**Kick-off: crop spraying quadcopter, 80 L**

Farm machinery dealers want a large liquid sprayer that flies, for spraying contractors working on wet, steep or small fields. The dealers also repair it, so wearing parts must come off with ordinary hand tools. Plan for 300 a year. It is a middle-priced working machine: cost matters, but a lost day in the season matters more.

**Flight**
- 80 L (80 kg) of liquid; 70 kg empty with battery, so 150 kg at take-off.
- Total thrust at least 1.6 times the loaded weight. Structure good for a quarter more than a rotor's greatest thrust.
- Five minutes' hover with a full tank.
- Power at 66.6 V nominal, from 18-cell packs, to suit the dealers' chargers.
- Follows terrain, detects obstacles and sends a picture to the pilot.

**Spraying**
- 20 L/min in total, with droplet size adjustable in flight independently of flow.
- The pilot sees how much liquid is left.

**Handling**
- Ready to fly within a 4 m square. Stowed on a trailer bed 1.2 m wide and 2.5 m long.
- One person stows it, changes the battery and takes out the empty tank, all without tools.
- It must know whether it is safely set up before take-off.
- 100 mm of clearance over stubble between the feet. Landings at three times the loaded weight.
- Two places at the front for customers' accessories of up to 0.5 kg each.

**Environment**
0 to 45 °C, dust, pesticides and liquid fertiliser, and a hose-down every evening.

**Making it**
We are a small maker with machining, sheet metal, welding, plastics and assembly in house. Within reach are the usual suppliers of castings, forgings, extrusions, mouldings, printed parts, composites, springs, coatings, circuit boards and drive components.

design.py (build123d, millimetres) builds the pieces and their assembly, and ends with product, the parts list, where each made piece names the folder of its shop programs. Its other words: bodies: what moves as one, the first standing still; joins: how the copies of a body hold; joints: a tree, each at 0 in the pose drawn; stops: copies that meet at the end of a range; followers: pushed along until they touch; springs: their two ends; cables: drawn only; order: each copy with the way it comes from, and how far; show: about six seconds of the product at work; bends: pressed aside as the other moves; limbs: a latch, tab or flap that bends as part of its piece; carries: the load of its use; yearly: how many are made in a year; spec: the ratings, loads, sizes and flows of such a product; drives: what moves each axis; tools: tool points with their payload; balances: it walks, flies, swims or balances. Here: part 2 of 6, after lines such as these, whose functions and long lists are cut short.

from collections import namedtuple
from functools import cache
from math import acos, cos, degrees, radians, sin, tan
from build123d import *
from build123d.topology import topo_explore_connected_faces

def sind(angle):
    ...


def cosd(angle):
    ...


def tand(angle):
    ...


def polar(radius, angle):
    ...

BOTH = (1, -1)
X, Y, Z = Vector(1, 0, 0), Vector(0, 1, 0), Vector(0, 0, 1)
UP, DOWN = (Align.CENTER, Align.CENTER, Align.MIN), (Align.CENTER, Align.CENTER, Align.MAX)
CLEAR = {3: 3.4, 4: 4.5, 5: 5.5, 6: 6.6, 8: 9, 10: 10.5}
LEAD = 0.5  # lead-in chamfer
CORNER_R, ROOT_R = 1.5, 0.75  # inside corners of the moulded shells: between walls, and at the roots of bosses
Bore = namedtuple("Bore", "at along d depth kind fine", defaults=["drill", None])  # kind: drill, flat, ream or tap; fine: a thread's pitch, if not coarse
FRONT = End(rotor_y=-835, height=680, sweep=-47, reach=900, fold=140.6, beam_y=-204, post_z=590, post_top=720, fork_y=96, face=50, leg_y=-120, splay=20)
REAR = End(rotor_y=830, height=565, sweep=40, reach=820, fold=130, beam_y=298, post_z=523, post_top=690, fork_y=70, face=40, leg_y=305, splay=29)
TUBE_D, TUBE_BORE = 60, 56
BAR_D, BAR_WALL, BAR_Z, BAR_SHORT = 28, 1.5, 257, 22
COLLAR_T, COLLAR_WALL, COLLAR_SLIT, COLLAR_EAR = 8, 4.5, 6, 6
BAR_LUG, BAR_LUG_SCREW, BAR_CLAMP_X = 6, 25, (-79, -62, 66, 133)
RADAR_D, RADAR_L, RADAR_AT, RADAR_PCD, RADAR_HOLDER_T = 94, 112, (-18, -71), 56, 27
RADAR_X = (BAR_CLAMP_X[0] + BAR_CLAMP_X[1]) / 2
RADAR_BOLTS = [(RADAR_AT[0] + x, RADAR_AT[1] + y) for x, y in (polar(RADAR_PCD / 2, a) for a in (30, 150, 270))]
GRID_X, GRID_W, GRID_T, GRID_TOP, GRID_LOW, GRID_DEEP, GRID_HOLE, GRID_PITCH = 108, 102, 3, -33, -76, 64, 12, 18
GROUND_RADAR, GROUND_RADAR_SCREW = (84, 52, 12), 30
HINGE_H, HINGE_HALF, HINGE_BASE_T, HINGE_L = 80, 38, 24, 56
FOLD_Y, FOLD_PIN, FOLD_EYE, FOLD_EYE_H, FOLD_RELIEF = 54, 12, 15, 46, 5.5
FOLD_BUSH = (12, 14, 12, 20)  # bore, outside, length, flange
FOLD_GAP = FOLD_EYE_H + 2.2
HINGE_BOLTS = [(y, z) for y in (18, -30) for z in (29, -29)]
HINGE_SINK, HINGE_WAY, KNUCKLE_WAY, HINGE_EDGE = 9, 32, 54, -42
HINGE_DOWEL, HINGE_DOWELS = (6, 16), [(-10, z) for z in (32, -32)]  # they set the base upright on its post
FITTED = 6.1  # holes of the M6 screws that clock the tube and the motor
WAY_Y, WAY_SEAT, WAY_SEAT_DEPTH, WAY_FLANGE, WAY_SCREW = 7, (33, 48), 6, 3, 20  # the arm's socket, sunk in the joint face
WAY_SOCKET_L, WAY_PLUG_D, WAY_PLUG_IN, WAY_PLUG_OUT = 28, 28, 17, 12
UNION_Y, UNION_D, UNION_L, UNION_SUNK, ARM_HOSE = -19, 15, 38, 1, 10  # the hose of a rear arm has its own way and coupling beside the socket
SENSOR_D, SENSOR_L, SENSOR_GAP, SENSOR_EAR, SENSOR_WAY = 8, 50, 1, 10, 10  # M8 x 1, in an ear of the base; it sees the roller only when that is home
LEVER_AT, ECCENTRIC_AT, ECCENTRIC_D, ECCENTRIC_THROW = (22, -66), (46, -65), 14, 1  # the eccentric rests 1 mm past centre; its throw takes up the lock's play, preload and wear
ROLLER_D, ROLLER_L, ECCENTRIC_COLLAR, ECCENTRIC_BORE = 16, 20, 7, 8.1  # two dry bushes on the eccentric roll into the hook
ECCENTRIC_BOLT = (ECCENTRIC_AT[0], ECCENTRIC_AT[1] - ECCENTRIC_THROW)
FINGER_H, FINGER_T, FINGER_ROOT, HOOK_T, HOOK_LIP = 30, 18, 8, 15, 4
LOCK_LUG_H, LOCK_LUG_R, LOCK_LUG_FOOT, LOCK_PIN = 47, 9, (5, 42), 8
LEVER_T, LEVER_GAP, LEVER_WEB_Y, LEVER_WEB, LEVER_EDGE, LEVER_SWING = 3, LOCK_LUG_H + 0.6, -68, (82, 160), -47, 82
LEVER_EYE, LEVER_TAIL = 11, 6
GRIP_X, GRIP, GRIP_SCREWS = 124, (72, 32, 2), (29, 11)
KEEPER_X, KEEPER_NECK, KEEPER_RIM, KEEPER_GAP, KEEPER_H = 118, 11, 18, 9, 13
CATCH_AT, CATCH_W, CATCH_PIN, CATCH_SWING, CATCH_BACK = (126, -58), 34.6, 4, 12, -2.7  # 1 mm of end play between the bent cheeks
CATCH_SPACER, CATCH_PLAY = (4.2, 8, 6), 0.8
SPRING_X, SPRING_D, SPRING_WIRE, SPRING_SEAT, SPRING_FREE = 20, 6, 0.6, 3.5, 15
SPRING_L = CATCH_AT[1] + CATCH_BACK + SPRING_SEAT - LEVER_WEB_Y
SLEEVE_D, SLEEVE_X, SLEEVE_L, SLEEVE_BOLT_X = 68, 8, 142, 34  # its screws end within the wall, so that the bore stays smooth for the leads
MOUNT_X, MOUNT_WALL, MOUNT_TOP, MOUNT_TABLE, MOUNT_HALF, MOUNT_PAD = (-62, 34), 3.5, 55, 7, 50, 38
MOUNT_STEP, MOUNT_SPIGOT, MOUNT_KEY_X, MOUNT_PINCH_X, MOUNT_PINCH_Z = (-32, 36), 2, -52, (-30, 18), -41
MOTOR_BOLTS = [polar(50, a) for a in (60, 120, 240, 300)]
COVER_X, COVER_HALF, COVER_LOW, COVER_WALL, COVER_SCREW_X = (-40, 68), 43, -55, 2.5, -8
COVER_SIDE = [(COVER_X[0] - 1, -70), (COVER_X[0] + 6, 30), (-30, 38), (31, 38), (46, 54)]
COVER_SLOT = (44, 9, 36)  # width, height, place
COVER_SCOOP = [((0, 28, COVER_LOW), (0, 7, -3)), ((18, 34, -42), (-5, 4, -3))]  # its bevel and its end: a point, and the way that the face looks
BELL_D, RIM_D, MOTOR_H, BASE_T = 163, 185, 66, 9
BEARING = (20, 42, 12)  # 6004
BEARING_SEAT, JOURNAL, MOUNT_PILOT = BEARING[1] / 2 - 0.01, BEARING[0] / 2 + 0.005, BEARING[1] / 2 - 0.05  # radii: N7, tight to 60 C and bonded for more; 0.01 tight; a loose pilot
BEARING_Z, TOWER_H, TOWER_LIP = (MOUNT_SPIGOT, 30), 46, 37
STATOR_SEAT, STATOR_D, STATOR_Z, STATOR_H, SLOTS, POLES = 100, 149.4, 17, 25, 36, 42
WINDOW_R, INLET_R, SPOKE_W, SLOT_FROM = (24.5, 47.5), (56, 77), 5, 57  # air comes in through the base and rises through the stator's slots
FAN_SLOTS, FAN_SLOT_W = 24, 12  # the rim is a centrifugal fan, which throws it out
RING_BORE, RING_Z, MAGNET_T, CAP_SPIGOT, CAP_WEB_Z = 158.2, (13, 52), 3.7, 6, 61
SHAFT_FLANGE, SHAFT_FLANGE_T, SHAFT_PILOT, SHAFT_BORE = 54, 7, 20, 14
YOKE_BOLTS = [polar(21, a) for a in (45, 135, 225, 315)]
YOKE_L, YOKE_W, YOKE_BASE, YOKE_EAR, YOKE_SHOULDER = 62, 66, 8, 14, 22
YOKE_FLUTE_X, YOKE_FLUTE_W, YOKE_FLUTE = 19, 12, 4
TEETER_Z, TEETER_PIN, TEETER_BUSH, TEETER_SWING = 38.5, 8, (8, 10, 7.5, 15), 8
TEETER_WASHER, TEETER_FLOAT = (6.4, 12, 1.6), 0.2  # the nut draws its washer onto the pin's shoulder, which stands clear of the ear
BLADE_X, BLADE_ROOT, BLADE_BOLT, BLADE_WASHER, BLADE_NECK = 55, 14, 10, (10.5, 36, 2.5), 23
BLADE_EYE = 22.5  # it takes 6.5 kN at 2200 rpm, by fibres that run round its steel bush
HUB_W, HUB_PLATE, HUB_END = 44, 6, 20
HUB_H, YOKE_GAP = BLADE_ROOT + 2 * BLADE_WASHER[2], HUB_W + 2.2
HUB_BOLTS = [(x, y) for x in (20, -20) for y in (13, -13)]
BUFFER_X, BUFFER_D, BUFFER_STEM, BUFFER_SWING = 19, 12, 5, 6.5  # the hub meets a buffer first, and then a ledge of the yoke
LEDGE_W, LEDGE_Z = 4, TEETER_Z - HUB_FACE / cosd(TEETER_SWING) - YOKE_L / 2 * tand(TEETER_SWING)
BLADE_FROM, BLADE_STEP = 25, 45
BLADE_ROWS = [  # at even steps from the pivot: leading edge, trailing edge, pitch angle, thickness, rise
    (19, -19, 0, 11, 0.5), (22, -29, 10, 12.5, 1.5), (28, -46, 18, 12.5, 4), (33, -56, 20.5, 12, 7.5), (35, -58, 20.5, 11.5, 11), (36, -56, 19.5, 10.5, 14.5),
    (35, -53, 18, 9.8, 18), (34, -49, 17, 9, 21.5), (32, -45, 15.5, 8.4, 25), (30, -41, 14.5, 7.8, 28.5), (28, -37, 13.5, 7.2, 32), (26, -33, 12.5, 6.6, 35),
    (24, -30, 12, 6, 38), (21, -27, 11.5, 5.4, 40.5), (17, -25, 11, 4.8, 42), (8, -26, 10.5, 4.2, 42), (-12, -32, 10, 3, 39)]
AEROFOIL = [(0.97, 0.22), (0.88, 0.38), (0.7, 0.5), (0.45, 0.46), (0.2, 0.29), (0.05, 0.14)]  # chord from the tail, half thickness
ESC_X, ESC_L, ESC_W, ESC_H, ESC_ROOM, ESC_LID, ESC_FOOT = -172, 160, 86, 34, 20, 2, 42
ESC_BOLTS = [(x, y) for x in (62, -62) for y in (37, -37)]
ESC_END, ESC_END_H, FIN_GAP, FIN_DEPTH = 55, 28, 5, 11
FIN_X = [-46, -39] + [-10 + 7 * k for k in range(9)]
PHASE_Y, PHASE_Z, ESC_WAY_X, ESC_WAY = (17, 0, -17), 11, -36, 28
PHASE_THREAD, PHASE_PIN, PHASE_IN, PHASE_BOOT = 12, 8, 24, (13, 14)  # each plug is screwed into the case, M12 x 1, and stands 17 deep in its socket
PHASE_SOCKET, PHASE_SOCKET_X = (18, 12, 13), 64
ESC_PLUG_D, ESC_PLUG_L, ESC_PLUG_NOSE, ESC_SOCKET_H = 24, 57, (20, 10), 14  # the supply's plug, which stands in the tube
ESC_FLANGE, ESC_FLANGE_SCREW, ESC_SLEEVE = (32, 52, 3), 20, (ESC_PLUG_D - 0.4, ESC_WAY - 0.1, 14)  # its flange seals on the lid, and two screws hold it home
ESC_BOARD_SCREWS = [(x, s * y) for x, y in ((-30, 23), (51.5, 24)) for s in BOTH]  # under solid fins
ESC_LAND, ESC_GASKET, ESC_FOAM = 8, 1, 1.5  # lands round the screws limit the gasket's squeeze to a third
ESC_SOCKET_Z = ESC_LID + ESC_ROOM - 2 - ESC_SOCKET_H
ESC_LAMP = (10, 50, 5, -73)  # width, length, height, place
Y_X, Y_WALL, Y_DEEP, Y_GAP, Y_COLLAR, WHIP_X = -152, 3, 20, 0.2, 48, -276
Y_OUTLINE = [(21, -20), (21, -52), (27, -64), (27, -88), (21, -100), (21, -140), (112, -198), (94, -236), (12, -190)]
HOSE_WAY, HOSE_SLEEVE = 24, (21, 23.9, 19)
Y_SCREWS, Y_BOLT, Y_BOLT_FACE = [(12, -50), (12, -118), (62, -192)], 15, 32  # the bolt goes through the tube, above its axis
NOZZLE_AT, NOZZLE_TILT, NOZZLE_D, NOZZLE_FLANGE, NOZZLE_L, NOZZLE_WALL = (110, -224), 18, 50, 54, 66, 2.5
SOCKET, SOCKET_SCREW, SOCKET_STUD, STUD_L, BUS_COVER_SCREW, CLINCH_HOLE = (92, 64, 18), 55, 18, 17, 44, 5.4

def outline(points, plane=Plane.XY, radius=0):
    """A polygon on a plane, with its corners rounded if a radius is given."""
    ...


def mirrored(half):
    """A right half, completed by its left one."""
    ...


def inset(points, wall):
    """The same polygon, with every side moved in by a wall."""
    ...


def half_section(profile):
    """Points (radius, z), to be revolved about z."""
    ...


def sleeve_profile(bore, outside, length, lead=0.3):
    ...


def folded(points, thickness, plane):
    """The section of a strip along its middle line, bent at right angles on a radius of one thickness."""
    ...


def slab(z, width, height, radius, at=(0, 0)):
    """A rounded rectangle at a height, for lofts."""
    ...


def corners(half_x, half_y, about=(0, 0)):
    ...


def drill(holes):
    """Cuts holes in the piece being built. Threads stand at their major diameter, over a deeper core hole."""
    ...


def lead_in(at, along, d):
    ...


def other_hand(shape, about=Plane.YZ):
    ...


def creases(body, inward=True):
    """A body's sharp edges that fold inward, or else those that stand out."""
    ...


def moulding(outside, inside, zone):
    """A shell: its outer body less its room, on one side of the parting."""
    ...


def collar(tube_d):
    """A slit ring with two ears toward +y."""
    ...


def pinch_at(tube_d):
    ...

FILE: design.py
def pinch_holes(tube_d):
    at = pinch_at(tube_d)
    return [Bore(at, X, CLEAR[4], COLLAR_EAR + 1), Bore((COLLAR_SLIT / 2, at.Y, 0), X, 4, COLLAR_EAR + 2, "tap")]


BAR_CLAMP_HOLES = [*pinch_holes(BAR_D), Bore((-BAR_LUG, -BAR_LUG_SCREW, 0), X, 4, 2 * BAR_LUG + 2, "tap")]


def make_bar_clamp():
    with BuildPart() as clamp:
        with BuildSketch():
            add(collar(BAR_D))
            with Locations((0, 2 - BAR_LUG_SCREW)):
                RectangleRounded(2 * BAR_LUG, 16, 2)
        extrude(amount=COLLAR_T / 2, both=True)
        drill(BAR_CLAMP_HOLES)
    return clamp.part


RADAR_TONGUE, RADAR_WEB = 6, 5
RADAR_HOLDER_HOLES = [Bore((x, y, RADAR_HOLDER_T / 2), -Z, CLEAR[4], RADAR_HOLDER_T + 1) for x, y in RADAR_BOLTS]
RADAR_TONGUE_HOLES = [Bore((-BAR_LUG - RADAR_TONGUE, -BAR_LUG_SCREW, x - RADAR_X), X, CLEAR[4], RADAR_TONGUE + 1) for x in BAR_CLAMP_X[:2]]


def make_radar_holder():
    """A dished round foot for the obstacle radar, with a tongue up to two clamps: x aft, y up, z along the bar."""
    flat = -BAR_LUG_SCREW - 11
    with BuildPart() as holder:
        with BuildSketch() as edge:
            with Locations(RADAR_AT):
                Circle(RADAR_D / 2 + 3)
            with Locations((0, flat + 50)):
                Rectangle(200, 100, mode=Mode.SUBTRACT)
            with Locations((-BAR_LUG - RADAR_TONGUE / 2, flat + 8)):
                Rectangle(RADAR_TONGUE, 18)
            fillet(edge.vertices().filter_by(lambda v: abs(v.Y - flat) < 0.01), 4.5)
        extrude(amount=RADAR_HOLDER_T / 2, both=True)
        with BuildSketch(Plane.XY.offset(-RADAR_HOLDER_T / 2)) as dish:
            with Locations(RADAR_AT):
                Circle(RADAR_D / 2 - 1)
            with Locations((0, flat + 46)):
                Rectangle(200, 100, mode=Mode.SUBTRACT)
            fillet(dish.vertices().filter_by(lambda v: abs(v.Y - flat + 4) < 0.01), 8)
        extrude(amount=RADAR_HOLDER_T - RADAR_WEB, mode=Mode.SUBTRACT)
        with Locations(RADAR_AT):
            Cylinder(7, RADAR_HOLDER_T, mode=Mode.SUBTRACT)
        drill(RADAR_HOLDER_HOLES + RADAR_TONGUE_HOLES)
    return holder.part


GRID_TABS = [x - GRID_X for x in BAR_CLAMP_X[2:]]
GRID_HOLES = [((k - 2) * GRID_PITCH, GRID_TOP - 9 - row * 16) for k in range(5) for row in range(2)]
GRID_SCREWS = [(s * GROUND_RADAR_SCREW, GRID_DEEP / 2 + 2) for s in BOTH]


def grid_face():
    """The upright of the perforated bracket, as seen from the front."""
    with BuildSketch() as face:
        with Locations((0, (GRID_TOP + GRID_LOW) / 2 - 5)):
            RectangleRounded(GRID_W, GRID_TOP - GRID_LOW + 10, 3)
        with Locations(*[(x, -BAR_LUG_SCREW - 5) for x in GRID_TABS]):
            RectangleRounded(14, 22, 4)
        with Locations(*[(x, -BAR_LUG_SCREW) for x in GRID_TABS]):
            Circle(CLEAR[4] / 2, mode=Mode.SUBTRACT)
        with Locations(*GRID_HOLES):
            Circle(GRID_HOLE / 2, mode=Mode.SUBTRACT)
    return face.sketch


def make_radar_bracket():
    """The upright's back lies on y = 0; the shelf runs aft."""
    with BuildPart() as bracket:
        extrude(folded([(-GRID_T / 2, 0), (-GRID_T / 2, GRID_LOW + GRID_T / 2), (GRID_DEEP, GRID_LOW + GRID_T / 2)], GRID_T, Plane.YZ), GRID_W / 2, both=True)
        extrude(Plane.XZ * grid_face(), 2 * GRID_DEEP, both=True, mode=Mode.INTERSECT)
        drill([Bore((x, y, GRID_LOW), Z, CLEAR[4], GRID_T + 1, "flat") for x, y in GRID_SCREWS])
    return bracket.part


# ---------------------------------------------------------------- arm hinge and lock
FINGER_Y = (-HINGE_HALF - 1, -HINGE_HALF - 1 - FINGER_T)
RELIEF_AT = (0, FOLD_Y - FOLD_EYE - FOLD_RELIEF)
HINGE_BASE_PIN = [Bore((0, FOLD_Y, FOLD_EYE_H / 2), -Z, FOLD_BUSH[1], FOLD_EYE_H, "ream")]
HINGE_BASE_HOLES = [Bore((0, y, z), -X, d, depth, kind) for y, z in HINGE_BOLTS for d, depth, kind in ((CLEAR[8], HINGE_BASE_T + 1, "drill"), (14, HINGE_SINK, "flat"))]
HINGE_BASE_HOLES += [Bore((0, WAY_Y, 0), -X, HINGE_WAY, HINGE_BASE_T + 1, "flat"), Bore((0, UNION_Y, 0), -X, UNION_D, HINGE_BASE_T, "ream")]
SENSOR_X = ECCENTRIC_AT[0] - ROLLER_D / 2 - SENSOR_GAP
HINGE_BASE_JIG = [*[Bore((-HINGE_BASE_T, y, z), X, HINGE_DOWEL[0], HINGE_BASE_T + 1, "ream") for y, z in HINGE_DOWELS],
                  *[Bore((-WAY_SEAT_DEPTH, WAY_Y, s * WAY_SCREW), -X, 3, 7, "tap") for s in BOTH], Bore((-SENSOR_EAR, ECCENTRIC_AT[1], 0), X, SENSOR_D, SENSOR_EAR + 2, "tap", 1)]


def eye_point(angle):
    x, y = polar(FOLD_EYE, angle)
    return x, FOLD_Y + y


def finger_outline():
    """The finger with the hollow for the roller, and at its root the sensor's ear."""
    (x, y), (inner, outer) = ECCENTRIC_AT, FINGER_Y
    hook, lip, ear = x + ROLLER_D / 2, y - HOOK_LIP, y - SENSOR_D
    with BuildSketch() as finger:
        Polygon((0, inner), (-HINGE_BASE_T, inner), (-HINGE_BASE_T, -FRONT.face), (-SENSOR_EAR, outer - 1), (-SENSOR_EAR, ear), (0, ear), (0, outer), (hook, outer), (hook, lip),
                (hook + 5, lip), (hook + HOOK_T, outer - 2), (hook + HOOK_T, outer + 6), (x, inner), align=None)
        for corner, radius in (((hook, outer), ROLLER_D / 2), ((0, outer), FINGER_ROOT), ((-SENSOR_EAR, outer - 1), FOLD_RELIEF), ((hook, lip), 2 * LEAD)):
            fillet(finger.vertices().sort_by_distance((*corner, 0))[0], radius)
    return finger.sketch


def make_hinge_base():
    back = -HINGE_BASE_T
    with BuildPart() as base:
        extrude(outline([(back, HINGE_EDGE), (0, HINGE_EDGE), RELIEF_AT, (-FOLD_RELIEF, RELIEF_AT[1]), (-FOLD_RELIEF, HINGE_HALF), (back, HINGE_HALF)]), HINGE_H / 2, both=True)
        with BuildSketch():  # the eye for the fold pin
            Polygon((back, 30), (0, 30), (0, FOLD_Y), eye_point(145), (back, 42), align=None)
            with Locations((0, FOLD_Y)):
                Circle(FOLD_EYE)
        extrude(amount=FOLD_EYE_H / 2, both=True)
        extrude(finger_outline(), FINGER_H / 2, both=True)
        with Locations(RELIEF_AT, (0, FINGER_Y[0] + FOLD_RELIEF)):
            Cylinder(FOLD_RELIEF, HINGE_H, mode=Mode.SUBTRACT)
        with BuildSketch(Plane.YZ):
            with Locations((WAY_Y, 0)):
                SlotOverall(*WAY_SEAT[::-1], rotation=90)
        extrude(amount=-WAY_SEAT_DEPTH, mode=Mode.SUBTRACT)
        drill([*HINGE_BASE_PIN, *HINGE_BASE_HOLES, *HINGE_BASE_JIG])
        for s in BOTH:
            lead_in((0, FOLD_Y, s * FOLD_EYE_H / 2), -s * Z, FOLD_BUSH[1])
    return base.part


def keyed(d, length, play=0):
    """A round plug with a flat toward +x, or with play its socket."""
    with BuildPart() as plug:
        with BuildSketch():
            Circle(d / 2 - 0.1 + play)
            split(bisect_by=Plane.YZ.offset(d / 2 - 2 + play), keep=Keep.BOTTOM)
        extrude(amount=length)
    return plug.part


def make_arm_socket():
    """Ends the frame's harness; z = 0 on its seat."""
    with BuildPart() as socket:
        with BuildSketch():
            SlotOverall(*[size - 0.4 for size in WAY_SEAT[::-1]], rotation=90)
        extrude(amount=WAY_FLANGE)
        Cylinder(HINGE_WAY / 2 - 0.1, WAY_SOCKET_L, align=DOWN)
        with Locations((0, 0, -WAY_PLUG_IN)):
            add(keyed(WAY_PLUG_D, WAY_PLUG_IN + WAY_FLANGE, 0.1), mode=Mode.SUBTRACT)
        drill([Bore((0, s * WAY_SCREW, 0), Z, CLEAR[3], WAY_FLANGE, "flat") for s in BOTH])
    return socket.part


def make_arm_plug():
    """Its back grips the conduit, so that the leads take no pull."""
    with BuildPart() as plug:
        with Locations((0, 0, -WAY_PLUG_IN)):
            add(keyed(WAY_PLUG_D, WAY_PLUG_IN + WAY_PLUG_OUT))
        chamfer(plug.edges().group_by(Axis.Z)[0], LEAD)
    return plug.part


def make_hose_union():
    """Push-in at both ends; z = 0 on the collet that faces the arm, which a finger presses to free the hose."""
    body, collet, hose, length = UNION_D / 2 + 0.03, UNION_D / 2 - 1, ARM_HOSE / 2, UNION_L
    with BuildPart() as union:
        revolve(half_section([(hose, 0), (collet, 0), (collet, -3), (body, -3), (body, UNION_SUNK - HINGE_BASE_T), (body - LEAD, UNION_SUNK - HINGE_BASE_T - 1), (body - LEAD, 3 - length),
                              (collet, 3 - length), (collet, -length), (hose, -length), (hose, 16 - length), (hose - 1.5, 16 - length), (hose - 1.5, -16), (hose, -16)]), Axis.Z)
    return union.part


def make_lock_sensor():
    """z = 0 on its face; its thread sets the gap to the roller."""
    with BuildPart() as sensor:
        Cylinder(SENSOR_D / 2, SENSOR_L, align=DOWN)
    return sensor.part


KNUCKLE_HOLES = [Bore((0, FOLD_Y, HINGE_H / 2), -Z, FOLD_PIN, HINGE_H, "ream"), Bore((*LEVER_AT, LOCK_LUG_H / 2), -Z, LOCK_PIN, LOCK_LUG_H, "ream")]
KNUCKLE_TAPS = [Bore((SLEEVE_BOLT_X, 0, s * HINGE_H / 2), -s * Z, 6, (HINGE_H - SLEEVE_D) / 2 + 2, "tap") for s in BOTH]
KNUCKLE_POCKET, KNUCKLE_POCKETS = 4, [[(7, -33), (51, -33), (51, -14), (7, -14)], [(11, 14), (51, 14), (51, 33), (20, 53), (11, 37)]]


def lug_tangent(x, side):
    """Where a flank that starts on the knuckle's side meets the lug's round end."""
    foot = Vector(x, -HINGE_HALF) - LEVER_AT
    return Vector(LEVER_AT) + foot.normalized().rotate(Axis.Z, side * degrees(acos(LOCK_LUG_R / foot.length))) * LOCK_LUG_R


def make_hinge_knuckle():
    with BuildPart() as knuckle:
        with Locations((HINGE_L / 2, 0)):
            Box(HINGE_L, 2 * HINGE_HALF, HINGE_H)
        with BuildSketch(Plane.XY.offset(FOLD_GAP / 2), Plane.XY.offset(-HINGE_H / 2)):  # the two eyes for the fold pin
            Polygon((0, 30), (HINGE_L, 30), (HINGE_L, HINGE_HALF), eye_point(58), (0, FOLD_Y), align=None)
            with Locations((0, FOLD_Y)):
                Circle(FOLD_EYE)
        extrude(amount=(HINGE_H - FOLD_GAP) / 2)
        with BuildSketch(Plane.XY.offset(FINGER_H / 2 + 0.5), Plane.XY.offset(-LOCK_LUG_H / 2)) as lug:  # the two lugs for the lever
            with Locations((HINGE_L / 2, 2 - HINGE_HALF)):
                Rectangle(HINGE_L, 4)
            Polygon((LOCK_LUG_FOOT[0], -HINGE_HALF), *[lug_tangent(x, s) for x, s in zip(LOCK_LUG_FOOT, BOTH)], (LOCK_LUG_FOOT[1], -HINGE_HALF), align=None)
            with Locations(LEVER_AT):
                Circle(LOCK_LUG_R)
            fillet(lug.vertices().filter_by(lambda v: abs(v.Y + HINGE_HALF) < 0.01 and 1 < v.X < HINGE_L - 1), FOLD_RELIEF)
        extrude(amount=(LOCK_LUG_H - FINGER_H) / 2 - 0.5)
        with Locations(RELIEF_AT):
            Cylinder(FOLD_RELIEF, HINGE_H, mode=Mode.SUBTRACT)
        for points in KNUCKLE_POCKETS:
            for z in (HINGE_H / 2 - KNUCKLE_POCKET, -HINGE_H / 2):
                extrude(outline(points, Plane.XY.offset(z), 5.5), KNUCKLE_POCKET, mode=Mode.SUBTRACT)
        drill([Bore((HINGE_L, 0, 0), -X, SLEEVE_D, HINGE_L - SLEEVE_X, "flat"), Bore((HINGE_L, 0, 0), -X, KNUCKLE_WAY, HINGE_L + 1, "flat"), *KNUCKLE_HOLES, *KNUCKLE_TAPS])
        lead_in((HINGE_L, 0, 0), -X, SLEEVE_D)
        for s in BOTH:
            lead_in((0, FOLD_Y, s * HINGE_H / 2), -s * Z, FOLD_PIN)
    return knuckle.part


SLEEVE_PROFILE = [(TUBE_D / 2 + 0.05, 0), (SLEEVE_D / 2 - 0.55, 0), (SLEEVE_D / 2 - 0.05, LEAD), (SLEEVE_D / 2 - 0.05, SLEEVE_L - 20), (TUBE_D / 2 + 2, SLEEVE_L - 14),
                  (TUBE_D / 2 + 2, SLEEVE_L), (TUBE_D / 2 + 0.55, SLEEVE_L), (TUBE_D / 2 + 0.05, SLEEVE_L - LEAD)]  # 0.1 of play for the adhesive on both sides
SLEEVE_R = SLEEVE_PROFILE[2][0]
SLEEVE_HOLES = [Bore((SLEEVE_D / 2, 0, SLEEVE_BOLT_X - SLEEVE_X), -X, FITTED, SLEEVE_D + 1), Bore((0, SLEEVE_D / 2, KEEPER_X - SLEEVE_X), -Y, 6, (SLEEVE_D - TUBE_D) / 2 + 2, "tap")]


def make_arm_sleeve():
    with BuildPart() as sleeve:
        revolve(half_section(SLEEVE_PROFILE), Axis.Z)
        drill(SLEEVE_HOLES)
    return sleeve.part


def pin_profile(d, grip, thread, thread_l, head_d, head_h):
    """A headed pivot pin, 0.03 under size, with a thread for its nut; z = 0 under the head."""
    r, t, tip = (d - 0.03) / 2, thread / 2, -grip - thread_l
    return [(0, tip), (t - 1, tip), (t, tip + 1), (t, -grip + 0.5), (r - 0.3, -grip + 0.5), (r, -grip + 1.3), (r, 0), (head_d / 2, 0), (head_d / 2, head_h - 1), (head_d / 2 - 1, head_h), (0, head_h)]


FOLD_PIN_PROFILE, FOLD_PIN_FLATS = pin_profile(FOLD_PIN, HINGE_H - 4, 10, 18, 19, 4), 17
TEETER_PIN_PROFILE, TEETER_PIN_FLATS = pin_profile(TEETER_PIN, YOKE_W + TEETER_FLOAT + 0.5, 6, 10, 13, 3), 11


def headed_pin(profile, flats):
    """Two flats on its head take a spanner while the nut is turned."""
    with BuildPart() as pin:
        revolve(half_section(profile), Axis.Z)
        with Locations(*[(s * (flats / 2 + 5), 0, 0) for s in BOTH]):
            Box(10, 30, 10, align=UP, mode=Mode.SUBTRACT)
    return pin.part


def make_fold_pin():
    return headed_pin(FOLD_PIN_PROFILE, FOLD_PIN_FLATS)


def lever_cheek():
    """One cheek, from the lever's pivot: a tail that stops it open, the eccentric's eye and the side of the handle."""
    px, py = LEVER_AT
    web, edge = LEVER_WEB_Y - py, LEVER_EDGE - py
    tail = ((LEVER_AT[1] + HINGE_HALF + 4 - LEVER_TAIL * cosd(LEVER_SWING)) / sind(LEVER_SWING), -LEVER_TAIL)
    start, end = LEVER_WEB[0] - px, LEVER_WEB[1] - px
    with BuildSketch() as head:
        with Locations((0, 0), (ECCENTRIC_BOLT[0] - px, ECCENTRIC_BOLT[1] - py)):
            Circle(LEVER_EYE)
        with Locations(tail):
            Circle(4)
        make_hull()
    with BuildSketch() as cheek:
        add(head.sketch)
        Polygon((0, LEVER_EYE), (0, 0), (ECCENTRIC_BOLT[0] - px + 4, 2 - LEVER_EYE), (start - 12, web + 4), (start, web + 4), (start, web - 10), (end, web - 10), (end, edge - 6), (end - 24, edge),
                (start - 12, edge), align=None)
    return cheek.sketch


LEVER_HOLES = [Bore((x - LEVER_AT[0], y - LEVER_AT[1], LEVER_GAP / 2 + LEVER_T), -Z, d, LEVER_GAP + 2 * LEVER_T + 1, kind)
               for (x, y), d, kind in ((LEVER_AT, LOCK_PIN + 0.05, "ream"), (ECCENTRIC_BOLT, ECCENTRIC_BORE, "drill"))]
LEVER_HOLES += [Bore((CATCH_AT[0] - LEVER_AT[0], CATCH_AT[1] - LEVER_AT[1], s * (LEVER_GAP / 2 + LEVER_T)), -s * Z, CATCH_PIN + 0.05, LEVER_T + 1, "ream") for s in BOTH]
GRIP_HOLES = corners(*GRIP_SCREWS)
LEVER_HOLES += [Bore((x - LEVER_AT[0], LEVER_WEB_Y - LEVER_T - LEVER_AT[1], z), Y, 3, LEVER_T + 1.5, "tap") for x, z in [(CATCH_AT[0] + SPRING_X, 0), *corners(*GRIP_SCREWS, (GRIP_X, 0))]]


def make_lock_lever():
    half, web = (LEVER_GAP + LEVER_T) / 2, LEVER_WEB_Y - LEVER_AT[1] - LEVER_T / 2
    with BuildPart() as lever:
        extrude(folded([(20, half), (web, half), (web, -half), (20, -half)], LEVER_T, Plane.YZ), LEVER_WEB[1], both=True)
        with BuildSketch(Plane.XY.offset(LEVER_GAP / 2), Plane.XY.offset(-LEVER_GAP / 2 - LEVER_T)):  # flat where the web has ended
            Rectangle(2 * LEVER_WEB[0] - 2 * LEVER_AT[0] - 2, 60)
        extrude(amount=LEVER_T)
        with Locations((0, web, 0)):
            Box(2 * LEVER_WEB[0] - 2 * LEVER_AT[0] - 2, 20, LEVER_GAP, mode=Mode.SUBTRACT)
        extrude(lever_cheek(), LEVER_GAP, both=True, mode=Mode.INTERSECT)
        drill(LEVER_HOLES)
    return lever.part


def make_lever_grip():
    """The pad that the palm presses the lever home by."""
    with BuildPart() as grip:
        with BuildSketch():
            RectangleRounded(*GRIP[:2], 4)
            with Locations(*GRIP_HOLES):
                Circle(CLEAR[3] / 2, mode=Mode.SUBTRACT)
            with Locations((CATCH_AT[0] + SPRING_X - GRIP_X, 0)):
                Circle(3.5, mode=Mode.SUBTRACT)
        extrude(amount=GRIP[2])
    return grip.part


ECCENTRIC_R, COLLAR_Z = ECCENTRIC_D / 2 - 0.02, LEVER_GAP - ECCENTRIC_COLLAR
ECCENTRIC_PROFILE = [(0, 0), (ECCENTRIC_R - LEAD, 0), (ECCENTRIC_R, LEAD), (ECCENTRIC_R, COLLAR_Z), (ROLLER_D / 2, COLLAR_Z), (ROLLER_D / 2, LEVER_GAP - 0.3), (ROLLER_D / 2 - 0.3, LEVER_GAP), (0, LEVER_GAP)]
ECCENTRIC_HOLES = [Bore((0, -ECCENTRIC_THROW, LEVER_GAP), -Z, ECCENTRIC_BORE, LEVER_GAP + 1), Bore((0, -ROLLER_D / 2, COLLAR_Z + ECCENTRIC_COLLAR / 2), Y, 3, ROLLER_D / 2 - 2)]
KEEPER_PROFILE = [(3.2, 0), (KEEPER_NECK / 2, 0), (KEEPER_NECK / 2, KEEPER_GAP), (KEEPER_RIM / 2, KEEPER_GAP), (KEEPER_RIM / 2, KEEPER_GAP + 0.8), (6, KEEPER_H), (3.2, KEEPER_H)]


def make_lock_eccentric():
    """Turned with a tommy bar in its collar until the lock draws tight, then clamped between the lever's cheeks by its bolt."""
    with BuildPart() as eccentric:
        revolve(half_section(ECCENTRIC_PROFILE), Axis.Z)
        drill(ECCENTRIC_HOLES)
    return eccentric.part


def make_keeper():
    with BuildPart() as keeper:
        revolve(half_section(KEEPER_PROFILE), Axis.Z)
    return keeper.part


CATCH_HOOK, CATCH_HEEL = -SLEEVE_R - KEEPER_GAP - CATCH_AT[1] + CATCH_PLAY, LEVER_WEB_Y - CATCH_AT[1]
CATCH_OUTLINE = [(-1.2, CATCH_HOOK), (2, CATCH_HOOK), (2, 5), (-4, 4), (-6, -3), (-12, CATCH_HEEL + 3), (-12, CATCH_HEEL), (-8, CATCH_HEEL), (-1, -5), (6, -4.5),
                 (10, CATCH_BACK), (46, CATCH_BACK), (50, 6), (47, 7), (42, 3.8), (10, 3.8), (7.5, 7), (7.5, 21), (3, 21), (-1.2, CATCH_HOOK + 0.8)]
CATCH_HOLES = [Bore((0, 0, CATCH_W / 2), -Z, CATCH_PIN, CATCH_W + 1, "ream"), Bore((SPRING_X, CATCH_BACK, 0), Y, SPRING_D + 0.5, SPRING_SEAT)]


def make_safety_catch():
    with BuildPart() as catch:
        extrude(outline(CATCH_OUTLINE), CATCH_W / 2, both=True)
        drill(CATCH_HOLES)
    return catch.part


def make_catch_spring():
    with BuildPart() as spring:
        Cylinder(SPRING_D / 2, SPRING_L, align=UP)
        Cylinder(SPRING_D / 2 - SPRING_WIRE, SPRING_L, align=UP, mode=Mode.SUBTRACT)
    return spring.part


def arm_tube(end, more_holes=()):
    """Carbon tube, bought cut and drilled; x from the hinge's joint face."""
    r = TUBE_D / 2
    with BuildPart() as tube:
        with BuildSketch(Plane.YZ.offset(SLEEVE_X)):
            Circle(r)
            Circle(TUBE_BORE / 2, mode=Mode.SUBTRACT)
        extrude(amount=end.reach + MOUNT_X[1] - SLEEVE_X)
        drill([Bore((SLEEVE_BOLT_X, 0, r), -Z, FITTED, TUBE_D, "flat"), Bore((KEEPER_X, -r, 0), Y, CLEAR[6], r, "flat"), Bore((end.reach + MOUNT_KEY_X, r, 0), -Y, FITTED, TUBE_D, "flat"),
               Bore((end.reach + ESC_X + ESC_WAY_X, -r, 0), Y, ESC_WAY, r, "flat"), *more_holes])
    return tube.part


def make_front_arm_tube():
    return arm_tube(FRONT)


def rear_arm_tube(side):
    r = TUBE_D / 2
    return arm_tube(REAR, [*[Bore((REAR.reach + x, 0, side * r), -side * Z, d, r, "flat") for x, d in ((Y_X, HOSE_WAY), (WHIP_X, 8))],
                           Bore((REAR.reach + Y_X, r, -side * Y_BOLT), -Y, CLEAR[4], TUBE_D, "flat")])


def make_right_arm_tube():
    return rear_arm_tube(1)


def make_left_arm_tube():
    return rear_arm_tube(-1)


# ---------------------------------------------------------------- motor mount and cover
MOUNT_SLIT, MOUNT_EAR = 3, 8
MOUNT_SIDE_HOLES = [Bore((MOUNT_KEY_X, MOUNT_PAD, 0), -Y, FITTED, 2 * MOUNT_PAD + 1), *[Bore((COVER_SCREW_X, s * MOUNT_PAD, 0), -s * Y, 4, 10, "tap") for s in BOTH]]
MOUNT_SIDE_HOLES += [hole for x in MOUNT_PINCH_X for hole in (Bore((x, MOUNT_SLIT / 2 + MOUNT_EAR, MOUNT_PINCH_Z), -Y, CLEAR[6], MOUNT_EAR + 0.5),
                                                              Bore((x, -MOUNT_SLIT / 2, MOUNT_PINCH_Z), -Y, 6, MOUNT_EAR + 2, "tap"))]
MOUNT_WAY = Bore((0, 0, MOUNT_TOP + MOUNT_SPIGOT), -Z, TOWER_LIP - 1, MOUNT_TABLE + MOUNT_SPIGOT + 1, "flat")
MOUNT_TOP_HOLES = [Bore((x, y, MOUNT_TOP), -Z, CLEAR[6], MOUNT_TABLE + 1) for x, y in MOTOR_BOLTS]


def mount_section(slit=True):
    """The extrusion: a ring, which is slit afterwards, with a pad on each side, two webs and a table with stock for the spigot."""
    under = MOUNT_TOP - MOUNT_TABLE
    with BuildSketch() as section:
        Circle(TUBE_D / 2 + MOUNT_WALL)
        Rectangle(2 * MOUNT_PAD, 13)
        with Locations((0, MOUNT_PINCH_Z + 3)):
            RectangleRounded(MOUNT_SLIT + 2 * MOUNT_EAR, 20, 2)
        with Locations((23, 35), (-23, 35)):
            Rectangle(4, 34)
        with Locations((0, under)):
            Rectangle(2 * MOUNT_HALF, MOUNT_TABLE + MOUNT_SPIGOT + 0.5, align=(Align.CENTER, Align.MIN))
        Circle(TUBE_D / 2 + 0.05, mode=Mode.SUBTRACT)
        if slit:
            with Locations((0, MOUNT_PINCH_Z)):
                Rectangle(MOUNT_SLIT, 30, mode=Mode.SUBTRACT)
    return section.sketch


def make_motor_mount():
    with BuildPart() as mount:
        extrude(Plane.YZ.offset(MOUNT_X[0]) * mount_section(), MOUNT_X[1] - MOUNT_X[0])
        with Locations((0, 0, MOUNT_TOP)):
            Box(200, 200, 10, align=UP, mode=Mode.SUBTRACT)
            Cylinder(MOUNT_PILOT, MOUNT_SPIGOT, align=UP)  # locates the motor and closes its bearing bore
        with Locations((MOUNT_STEP[0] - 50, 0, MOUNT_STEP[1])):
            Box(100, 200, 50, align=UP, mode=Mode.SUBTRACT)
        drill([MOUNT_WAY, *MOUNT_TOP_HOLES, *MOUNT_SIDE_HOLES])
    return mount.part


def cover_scoop(side, wall):
    with BuildPart() as scoop:
        Box(400, 400, 400)
        for (x, y, z), (u, v, w) in COVER_SCOOP:
            out = Vector(u, side * v, w).normalized()
            split(bisect_by=Plane(Vector(x, side * y, z) - out * wall, z_dir=out), keep=Keep.TOP)
    return scoop.part


def cover_body(wall):
    """Drafted upward, scooped out along its lower sides, and running on past its open end."""
    rows = [(COVER_LOW + wall, 6, 6), (COVER_LOW + 5 + wall * 0.6, 2, 2.2), (COVER_LOW + 28 + wall * 0.1, 1.5, 1.6), (60, 0, 0)]  # z, in at the sides, in at the end
    with BuildPart() as body:
        loft([slab(z, 200 - 2 * (end + wall), 2 * (COVER_HALF - side - wall), 16 - wall, (COVER_X[1] - 100, 0)) for z, side, end in rows], ruled=True)
        for s in BOTH:
            add(cover_scoop(s, wall), mode=Mode.SUBTRACT)
    return body.part


@cache
def cover_outside():
    return cover_body(0)


@cache
def cover_inside():
    with BuildPart() as room:
        add(cover_body(COVER_WALL))
        fillet(creases(room.part, inward=False).filter_by(lambda e: e.center().Z < 0), CORNER_R)
        for s in BOTH:  # pads with sloping flanks, which the screws draw onto the mount
            loft([outline([(COVER_SCREW_X + x, s * (MOUNT_PAD + y + (z + 6) * tand(0.7))) for x, y in mirrored([(width / 2, 0), (width / 2 + 5, 3)])], Plane.XY.offset(z))
                  for z, width in ((-40, 12), (7, 9))], mode=Mode.SUBTRACT)
    return room.part


def cover_zone():
    with BuildPart() as zone:
        extrude(outline([*COVER_SIDE, (120, COVER_SIDE[-1][1]), (120, -100), (COVER_SIDE[0][0] - 2, -100)], Plane.XZ), 100, both=True)
    return zone.part


def cover_slot():
    w, h, z = COVER_SLOT
    with BuildPart() as slot:
        with BuildSketch(Plane.YZ.offset(COVER_X[1] + 60)):
            with Locations((0, z)):
                SlotOverall(w + 2, h + 2)
        extrude(amount=-66, taper=1)
    return slot.part


COVER_HOLES = [Bore((COVER_SCREW_X, s * COVER_HALF, 0), -s * Y, CLEAR[4], 6) for s in BOTH]
COVER_SKIN = COVER_HALF - 0.95


def make_motor_cover():
    with BuildPart() as cover:
        add(moulding(cover_outside(), cover_inside(), cover_zone()))
        add(cover_slot(), mode=Mode.SUBTRACT)
        drill(COVER_HOLES)
    return cover.part


# ---------------------------------------------------------------- motor
SEAT_TOP = BEARING_Z[1] + BEARING[2]

MOTOR_BASE_PROFILE = [(BEARING_SEAT + LEAD, 0), (BELL_D / 2 - 3, 0), (BELL_D / 2, 3), (BELL_D / 2, BASE_T - LEAD), (BELL_D / 2 - LEAD, BASE_T), (STATOR_SEAT / 2 + 5, BASE_T),
                      (STATOR_SEAT / 2 + 5, STATOR_Z), (STATOR_SEAT / 2 - 0.025, STATOR_Z), (STATOR_SEAT / 2 - 0.025, SEAT_TOP - LEAD), (STATOR_SEAT / 2 - LEAD, SEAT_TOP), (WINDOW_R[0] - 1, SEAT_TOP),
                      (WINDOW_R[0] - 1, TOWER_H), (TOWER_LIP / 2, TOWER_H), (TOWER_LIP / 2, SEAT_TOP), (BEARING_SEAT, SEAT_TOP), (BEARING_SEAT, LEAD)]
MOTOR_BASE_HOLES = [Bore((x, y, 0), Z, 6, 11, "tap") for x, y in MOTOR_BOLTS]


def make_motor_base():
    with BuildPart() as base:
        revolve(half_section(MOTOR_BASE_PROFILE), Axis.Z)
        for inner, outer in (WINDOW_R, INLET_R):
            with BuildSketch() as windows:
                Circle(outer)
                Circle(inner, mode=Mode.SUBTRACT)
                for angle in (0, 60, 120):
                    Rectangle(BELL_D, SPOKE_W, rotation=angle, mode=Mode.SUBTRACT)
                fillet(windows.vertices(), 6.5)
            extrude(amount=TOWER_H, mode=Mode.SUBTRACT)
        drill(MOTOR_BASE_HOLES)
    return base.part


def make_stator():
    """Wound and resin-coated stack; z = 0 on its seat."""
    with BuildPart() as stator:
        with BuildSketch():
            Circle(STATOR_D / 2)
            with PolarLocations(SLOT_FROM, SLOTS):
                Rectangle(20, 2.5, align=(Align.MIN, Align.CENTER), mode=Mode.SUBTRACT)
            Circle(STATOR_SEAT / 2, mode=Mode.SUBTRACT)
        extrude(amount=STATOR_H)
        with PolarLocations(STATOR_SEAT / 2 + 12.5, SLOTS, 180 / SLOTS):
            with Locations((0, 0, STATOR_H / 2)):
                Box(13, 7.5, STATOR_H + 10)
    return stator.part


def make_magnet_set():
    with BuildPart() as magnets:
        with BuildSketch():
            Circle(RING_BORE / 2 - 0.03)
            Circle(RING_BORE / 2 - MAGNET_T, mode=Mode.SUBTRACT)
            with PolarLocations(RING_BORE / 2 - MAGNET_T, POLES):
                Rectangle(5.6, 1.6, mode=Mode.SUBTRACT)
        extrude(amount=STATOR_H)
    return magnets.part


RING_PROFILE = sleeve_profile(RING_BORE, BELL_D, RING_Z[1] - RING_Z[0], LEAD)
CAP_SEAT = RING_BORE / 2 - 0.025  # bonded into the ring
CAP_PROFILE = [(SHAFT_PILOT / 2, CAP_WEB_Z), (CAP_SEAT - 3, CAP_WEB_Z), (CAP_SEAT - 3, RING_Z[1] - CAP_SPIGOT), (CAP_SEAT - LEAD, RING_Z[1] - CAP_SPIGOT), (CAP_SEAT, RING_Z[1] - CAP_SPIGOT + 1),
               (CAP_SEAT, RING_Z[1]), (RIM_D / 2 - 6, RING_Z[1]), (RIM_D / 2, RING_Z[1] + 7), (RIM_D / 2, MOTOR_H - 4), (RIM_D / 2 - 1, MOTOR_H - 3), (46, MOTOR_H - 2.5), (44, MOTOR_H), (SHAFT_PILOT / 2, MOTOR_H)]
CAP_HOLES = [Bore((x, y, MOTOR_H), -Z, CLEAR[6], MOTOR_H - CAP_WEB_Z + 1) for x, y in YOKE_BOLTS]
FLANGE_Z = CAP_WEB_Z - SHAFT_FLANGE_T
SHAFT_END, SHAFT_TOP, PILOT_R = BEARING_Z[0] + 0.3, MOTOR_H + 4, SHAFT_PILOT / 2 - 0.015
SHAFT_PROFILE = [(0, SHAFT_END), (JOURNAL - LEAD, SHAFT_END), (JOURNAL, SHAFT_END + 1), (JOURNAL, SEAT_TOP), (13, SEAT_TOP), (13, FLANGE_Z - 2), (15, FLANGE_Z), (SHAFT_FLANGE / 2, FLANGE_Z),
                 (SHAFT_FLANGE / 2, CAP_WEB_Z), (PILOT_R, CAP_WEB_Z), (PILOT_R, SHAFT_TOP - LEAD), (PILOT_R - LEAD, SHAFT_TOP), (0, SHAFT_TOP)]
SHAFT_END_HOLE = Bore((0, 0, SHAFT_END), Z, 8, 18, "tap")
SHAFT_HOLLOW = Bore((0, 0, SHAFT_TOP), -Z, SHAFT_BORE, 38)
SHAFT_HOLES = [Bore((x, y, CAP_WEB_Z), -Z, 6, SHAFT_FLANGE_T + 2, "tap") for x, y in YOKE_BOLTS]
SPACER_L = BEARING_Z[1] - BEARING_Z[0] - BEARING[2]
INNER_SPACER_PROFILE = sleeve_profile(BEARING[0] + 0.1, 25, SPACER_L)
OUTER_SPACER_PROFILE = sleeve_profile(TOWER_LIP, BEARING[1] - 0.1, SPACER_L)


def make_rotor_ring():
    with BuildPart() as ring:
        revolve(half_section(RING_PROFILE), Axis.Z)
    return ring.part


def make_rotor_cap():
    with BuildPart() as cap:
        revolve(half_section(CAP_PROFILE), Axis.Z)
        with Locations((0, 0, CAP_WEB_Z)):
            with PolarLocations(BELL_D / 2, FAN_SLOTS):
                Box(30, FAN_SLOT_W, 20, align=DOWN, mode=Mode.SUBTRACT)
        drill(CAP_HOLES)
    return cap.part


def make_motor_shaft():
    with BuildPart() as shaft:
        revolve(half_section(SHAFT_PROFILE), Axis.Z)
        drill([SHAFT_END_HOLE, SHAFT_HOLLOW, *SHAFT_HOLES])
    return shaft.part


def make_inner_spacer():
    with BuildPart() as spacer:
        revolve(half_section(INNER_SPACER_PROFILE), Axis.Z)
    return spacer.part


def make_outer_spacer():
    with BuildPart() as spacer:
        revolve(half_section(OUTER_SPACER_PROFILE), Axis.Z)
    return spacer.part


# ---------------------------------------------------------------- propeller
YOKE_PIN = [Bore((0, YOKE_W / 2, TEETER_Z), -Y, TEETER_PIN, YOKE_W, "ream")]
YOKE_HOLES = [Bore((0, 0, YOKE_BASE), -Z, SHAFT_PILOT, YOKE_BASE, "ream"), *[Bore((x, y, YOKE_BASE), -Z, CLEAR[6], YOKE_BASE + 1) for x, y in YOKE_BOLTS],
              *[Bore((s * BUFFER_X, 0, YOKE_BASE), -Z, BUFFER_STEM, YOKE_BASE + 1) for s in BOTH]]


YOKE_POCKET = (YOKE_L - 2 * LEDGE_W, YOKE_GAP - 1, 5.5)


def make_hub_yoke():
    """Two ribbed ears, tied by the two ledges that stop the hub."""
    with BuildPart() as yoke:
        with BuildSketch(Plane.XZ):
            Rectangle(YOKE_L, YOKE_SHOULDER, align=(Align.CENTER, Align.MIN))
            with Locations((0, TEETER_Z)):
                Circle(YOKE_EAR)
            make_hull()
        extrude(amount=YOKE_W / 2, both=True)
        with Locations((0, 0, LEDGE_Z)):
            Box(2 * YOKE_L, YOKE_GAP, 2 * TEETER_Z, align=UP, mode=Mode.SUBTRACT)
        extrude(slab(YOKE_BASE, *YOKE_POCKET), TEETER_Z, mode=Mode.SUBTRACT)
        with Locations(*corners(YOKE_FLUTE_X, YOKE_W / 2)):
            Box(YOKE_FLUTE_W, 2 * YOKE_FLUTE, 2 * TEETER_Z, align=UP, mode=Mode.SUBTRACT)
        drill(YOKE_PIN + YOKE_HOLES)
        lead_in((0, YOKE_W / 2, TEETER_Z), -Y, TEETER_PIN)
    return yoke.part


def make_teeter_pin():
    return headed_pin(TEETER_PIN_PROFILE, TEETER_PIN_FLATS)


BLOCK_L = 2 * (BLADE_X - BLADE_NECK)
BLOCK_PIN = [Bore((0, HUB_W / 2, 0), -Y, TEETER_BUSH[1], HUB_W, "ream")]
BLOCK_HOLES = [Bore((x, y, HUB_H / 2), -Z, CLEAR[5], HUB_H + 1) for x, y in HUB_BOLTS] + [Bore((s * 19, 0, HUB_H / 2), -Z, 14, HUB_H + 1) for s in BOTH]


def make_teeter_block():
    with BuildPart() as block:
        Box(BLOCK_L, HUB_W, HUB_H)
        drill(BLOCK_PIN + BLOCK_HOLES)
        for s in BOTH:
            lead_in((0, s * HUB_W / 2, 0), -s * Y, TEETER_BUSH[1])
    return block.part


def hub_plate_holes(tapped):
    return [Bore((s * BLADE_X, 0, HUB_PLATE), -Z, BLADE_BOLT + 0.1, HUB_PLATE + 1) for s in BOTH] + [
        Bore((x, y, HUB_PLATE), -Z, 5, HUB_PLATE + 2, "tap") if tapped else Bore((x, y, HUB_PLATE), -Z, CLEAR[5], HUB_PLATE + 1) for x, y in HUB_BOLTS]


def hub_plate(tapped):
    with BuildPart() as plate:
        with BuildSketch():
            RectangleRounded(BLOCK_L - 6, HUB_W, 6)
            Rectangle(2 * BLADE_X, 28)
            with Locations((BLADE_X, 0), (-BLADE_X, 0)):
                Circle(HUB_END)
            Circle(9, mode=Mode.SUBTRACT)
        extrude(amount=HUB_PLATE)
        drill(hub_plate_holes(tapped))
    return plate.part


def make_upper_hub_plate():
    return hub_plate(False)


def make_lower_hub_plate():
    return hub_plate(True)


def blade_section(x, nose, tail, pitch, thickness, rise):
    """A cambered aerofoil, sheared to its pitch so that its edges lie on the mould's parting."""
    camber = 0.03 * (nose - tail) * min(pitch / 8, 1)

    def point(along, off):
        y = tail + along * (nose - tail)
        return x, y, rise + y * tand(pitch) + off * thickness + 4 * camber * along * (1 - along)

    sides = []
    for side in BOTH:  # over the back to the tail, and under it to the nose; the same steps in all sections, so that the loft runs fair
        chord = [(1, 0), *AEROFOIL, (0, 0)][::side]
        steps = [degrees(acos(side * (2 * along - 1))) for along, _ in chord]
        ends = [Vector(0, -side * 0.01, thickness * turn / 80) for turn in (1, -0.5)] if side > 0 else [Vector(0, 0.01, thickness * turn / 80) for turn in (-0.5, 1)]
        sides.append(Edge.make_spline([point(along, side * off) for along, off in chord], ends, parameters=steps, scale=False))
    return Face(Wire(sides))


@cache
def make_anticlockwise_blade():
    """x from its pivot to the tip, leading edge toward +y."""
    with BuildPart() as blade:
        loft([blade_section(BLADE_FROM + k * BLADE_STEP, *row) for k, row in enumerate(BLADE_ROWS)])
        with BuildSketch():  # the root; its shoulders meet the teeter block at 90 degrees
            Circle(BLADE_EYE)
            Polygon(polar(BLADE_EYE, -91), (HUB_W / 2, -BLADE_NECK), (30, -BLADE_NECK), (30, BLADE_NECK), (HUB_W / 2, BLADE_NECK), polar(BLADE_EYE, 91), align=None)
        extrude(amount=BLADE_ROOT / 2, both=True, taper=2, clean=False)
        drill([Bore((0, 0, BLADE_ROOT / 2), -Z, BLADE_BOLT + 0.1, BLADE_ROOT + 1)])
    return blade.part


def make_clockwise_blade():
    return other_hand(make_anticlockwise_blade(), Plane.XZ)


# ---------------------------------------------------------------- speed controller
ESC_CASE_HOLES = [Bore((x, y, 0), Z, CLEAR[4], ESC_END_H + 1) for x, y in ESC_BOLTS]
ESC_PHASE_HOLES = [Bore((ESC_L / 2, y, PHASE_Z), -X, PHASE_THREAD, 6, "tap", 1) for y in PHASE_Y]
ESC_BOARD_HOLES = [Bore((x, y, ESC_ROOM), Z, 3, 5.5, "tap") for x, y in ESC_BOARD_SCREWS]
ESC_LID_HOLES = [Bore((ESC_WAY_X, s * ESC_FLANGE_SCREW, ESC_LID), -Z, CLINCH_HOLE, ESC_LID + 1) for s in BOTH]


def controller_room():
    with BuildSketch() as room:
        Rectangle(ESC_L - 8, ESC_W - 26)
        Rectangle(2 * ESC_END, ESC_W - 6)
        fillet(room.vertices().filter_by(lambda v: abs(v.Y) > ESC_W / 2 - 4 or abs(v.X) > ESC_END + 1), 6.5)
    return room.sketch


def make_controller_case():
    with BuildPart() as case:
        extrude(slab(ESC_GASKET, ESC_L, ESC_W, 10), ESC_H - ESC_GASKET)
        with Locations(*ESC_BOLTS):
            Cylinder(ESC_LAND / 2, ESC_GASKET, align=UP)
        extrude(controller_room(), ESC_ROOM, mode=Mode.SUBTRACT)
        with Locations(*[(s * (ESC_END + 20), 0, ESC_END_H) for s in BOTH]):
            Box(40, 2 * ESC_W, ESC_H, align=UP, mode=Mode.SUBTRACT)
        with Locations(*[(x, 0, ESC_H) for x in FIN_X]):
            Box(FIN_GAP, 2 * ESC_W, FIN_DEPTH, align=DOWN, mode=Mode.SUBTRACT)
        drill(ESC_CASE_HOLES + ESC_PHASE_HOLES + ESC_BOARD_HOLES + ESC_LAMP_HOLE)
    return case.part


ESC_LAMP_HOLE = [Bore((ESC_LAMP[3], 0, ESC_END_H), -Z, 4, ESC_END_H - ESC_ROOM + 1)]


def make_controller_gasket():
    with BuildPart() as gasket:
        with BuildSketch():
            RectangleRounded(ESC_L, ESC_W, 10)
            add(controller_room(), mode=Mode.SUBTRACT)
            with Locations(*ESC_BOLTS):
                Circle(ESC_LAND / 2 + 0.1, mode=Mode.SUBTRACT)
        extrude(amount=ESC_FOAM)
    return gasket.part


def make_controller_lid():
    with BuildPart() as lid:
        with BuildSketch():
            RectangleRounded(ESC_L, ESC_W, 10)
            with Locations(*ESC_BOLTS):
                Circle(CLEAR[4] / 2, mode=Mode.SUBTRACT)
            with Locations((ESC_WAY_X, 0)):
                Circle(ESC_PLUG_D / 2 + 0.3, mode=Mode.SUBTRACT)
        extrude(amount=ESC_LID)
        drill(ESC_LID_HOLES)
    return lid.part


ESC_CLAMP_HOLES = pinch_holes(TUBE_D) + [Bore((y, -ESC_FOOT, 0), Y, 4, 12, "tap") for x, y in ESC_BOLTS if x > 0]


def make_controller_clamp():
    with BuildPart() as clamp:
        with BuildSketch():
            add(collar(TUBE_D))
            with Locations((0, 5 - ESC_FOOT)):
                RectangleRounded(ESC_W, 10, 2)
            Polygon(*mirrored([(20, 4 - ESC_FOOT), (20, -26)]), align=None)
            Circle(TUBE_D / 2 + 0.05, mode=Mode.SUBTRACT)
        extrude(amount=COLLAR_T / 2, both=True)
        drill(ESC_CLAMP_HOLES)
    return clamp.part


def make_controller_board():
    """Three-phase bridge on an aluminium-backed board, with its capacitors and sockets; z = 0 on the case's floor."""
    with BuildPart() as board:
        Box(ESC_L - 18, ESC_W - 30, 2, align=DOWN)
        with Locations((22, 0, -2)):
            with GridLocations(14, 17, 4, 3):
                Box(10, 12, 2.5, align=DOWN)
        with Locations(*[(-8, y, -8) for y in (-20, 20)], *[(-52, y, -8) for y in (-21, 21)]):
            Cylinder(6.5, 30, rotation=(0, 90, 0))
        with Locations(*[(PHASE_SOCKET_X, y, -2) for y in PHASE_Y]):
            Box(*PHASE_SOCKET, align=DOWN)
        drill([Bore((ESC_L / 2, y, PHASE_Z - ESC_ROOM), -X, PHASE_PIN, PHASE_IN + LEAD, "flat") for y in PHASE_Y] + [Bore((x, y, 0), -Z, 3.2, 2, "flat") for x, y in ESC_BOARD_SCREWS])
        with Locations((ESC_WAY_X, 0, -2 - ESC_SOCKET_H)):
            Cylinder(ESC_PLUG_D / 2 + 1, ESC_SOCKET_H, align=UP)
            add(keyed(*ESC_PLUG_NOSE, 0.1), mode=Mode.SUBTRACT)
    return board.part


def make_controller_plug():
    """Right-angled: its leads leave sideways, along the tube; z = 0 on the board's socket."""
    with BuildPart() as plug:
        add(keyed(*ESC_PLUG_NOSE))
        chamfer(plug.edges().group_by(Axis.Z)[-1], 2 * LEAD)
        Cylinder(ESC_PLUG_D / 2, ESC_PLUG_L, align=DOWN)
        with BuildSketch(Plane.XY.offset(-ESC_SOCKET_Z)):
            RectangleRounded(*ESC_FLANGE[:2], 8)
            with Locations(*[(0, s * ESC_FLANGE_SCREW) for s in BOTH]):
                Circle(CLEAR[4] / 2, mode=Mode.SUBTRACT)
        extrude(amount=-ESC_FLANGE[2])
    return plug.part


def make_phase_plug():
    """A bullet plug; z = 0 on the case."""
    pin, length = PHASE_PIN / 2, PHASE_BOOT[1]
    with BuildPart() as plug:
        revolve(half_section([(0, -PHASE_IN), (pin - LEAD, -PHASE_IN), (pin, 1 - PHASE_IN), (pin, length), (0, length)]), Axis.Z)
    return plug.part


def make_phase_boot():
    """It turns on its pin and draws it home; its collar seals on the case."""
    pin, stem, (d, length) = PHASE_PIN / 2, PHASE_THREAD / 2, PHASE_BOOT
    with BuildPart() as boot:
        revolve(half_section([(pin, -5), (stem - LEAD, -5), (stem, LEAD - 5), (stem, 0), (d / 2 + 1, 0), (d / 2 + 1, 3), (d / 2, 3), (d / 2, length - 5), (pin + 1, length), (pin, length)]), Axis.Z)
    return boot.part


def make_controller_lamp():
    with BuildPart() as lamp:
        extrude(slab(0, *ESC_LAMP[:2], 3), ESC_LAMP[2], taper=8)
        Cylinder(1.95, ESC_END_H - ESC_ROOM, align=DOWN)
    return lamp.part


# ---------------------------------------------------------------- Y holder and nozzle
NOZZLE_SEATS = [Pos(s * NOZZLE_AT[0], NOZZLE_AT[1]) * Rot(0, 0, s * NOZZLE_TILT) * Rot(-90, 0, 0) for s in BOTH]
FLANGE_T, FLANGE_R = 3, NOZZLE_FLANGE / 2
SEAT_R = FLANGE_R + ROOT_R  # the groove clears the flange and its gate; the lip below it grips the shell


def y_body(wall):
    """The flat-sided fork: drafted, then chamfered toward its face."""
    rows = [(-2, wall), (Y_DEEP - 7 - 0.4 * wall, wall + 0.5), (Y_DEEP - wall, 7.5 + 0.4 * wall)]
    with BuildPart() as body:
        loft([outline(inset(mirrored(Y_OUTLINE), less), Plane.XY.offset(z)) for z, less in rows], ruled=True)
        fillet(body.edges().filter_by(lambda e: e.center().Z > 0), CORNER_R + (Y_WALL - wall) / 2)
    return body.part


def y_socket(profile, rounded=()):
    with BuildPart() as socket:
        with BuildSketch(Plane.XZ) as section:
            Polygon(*profile, align=None)
            for corner in rounded:
                fillet(section.vertices().sort_by_distance(corner)[0], ROOT_R)
        revolve(axis=Axis.Z)
    return socket.part
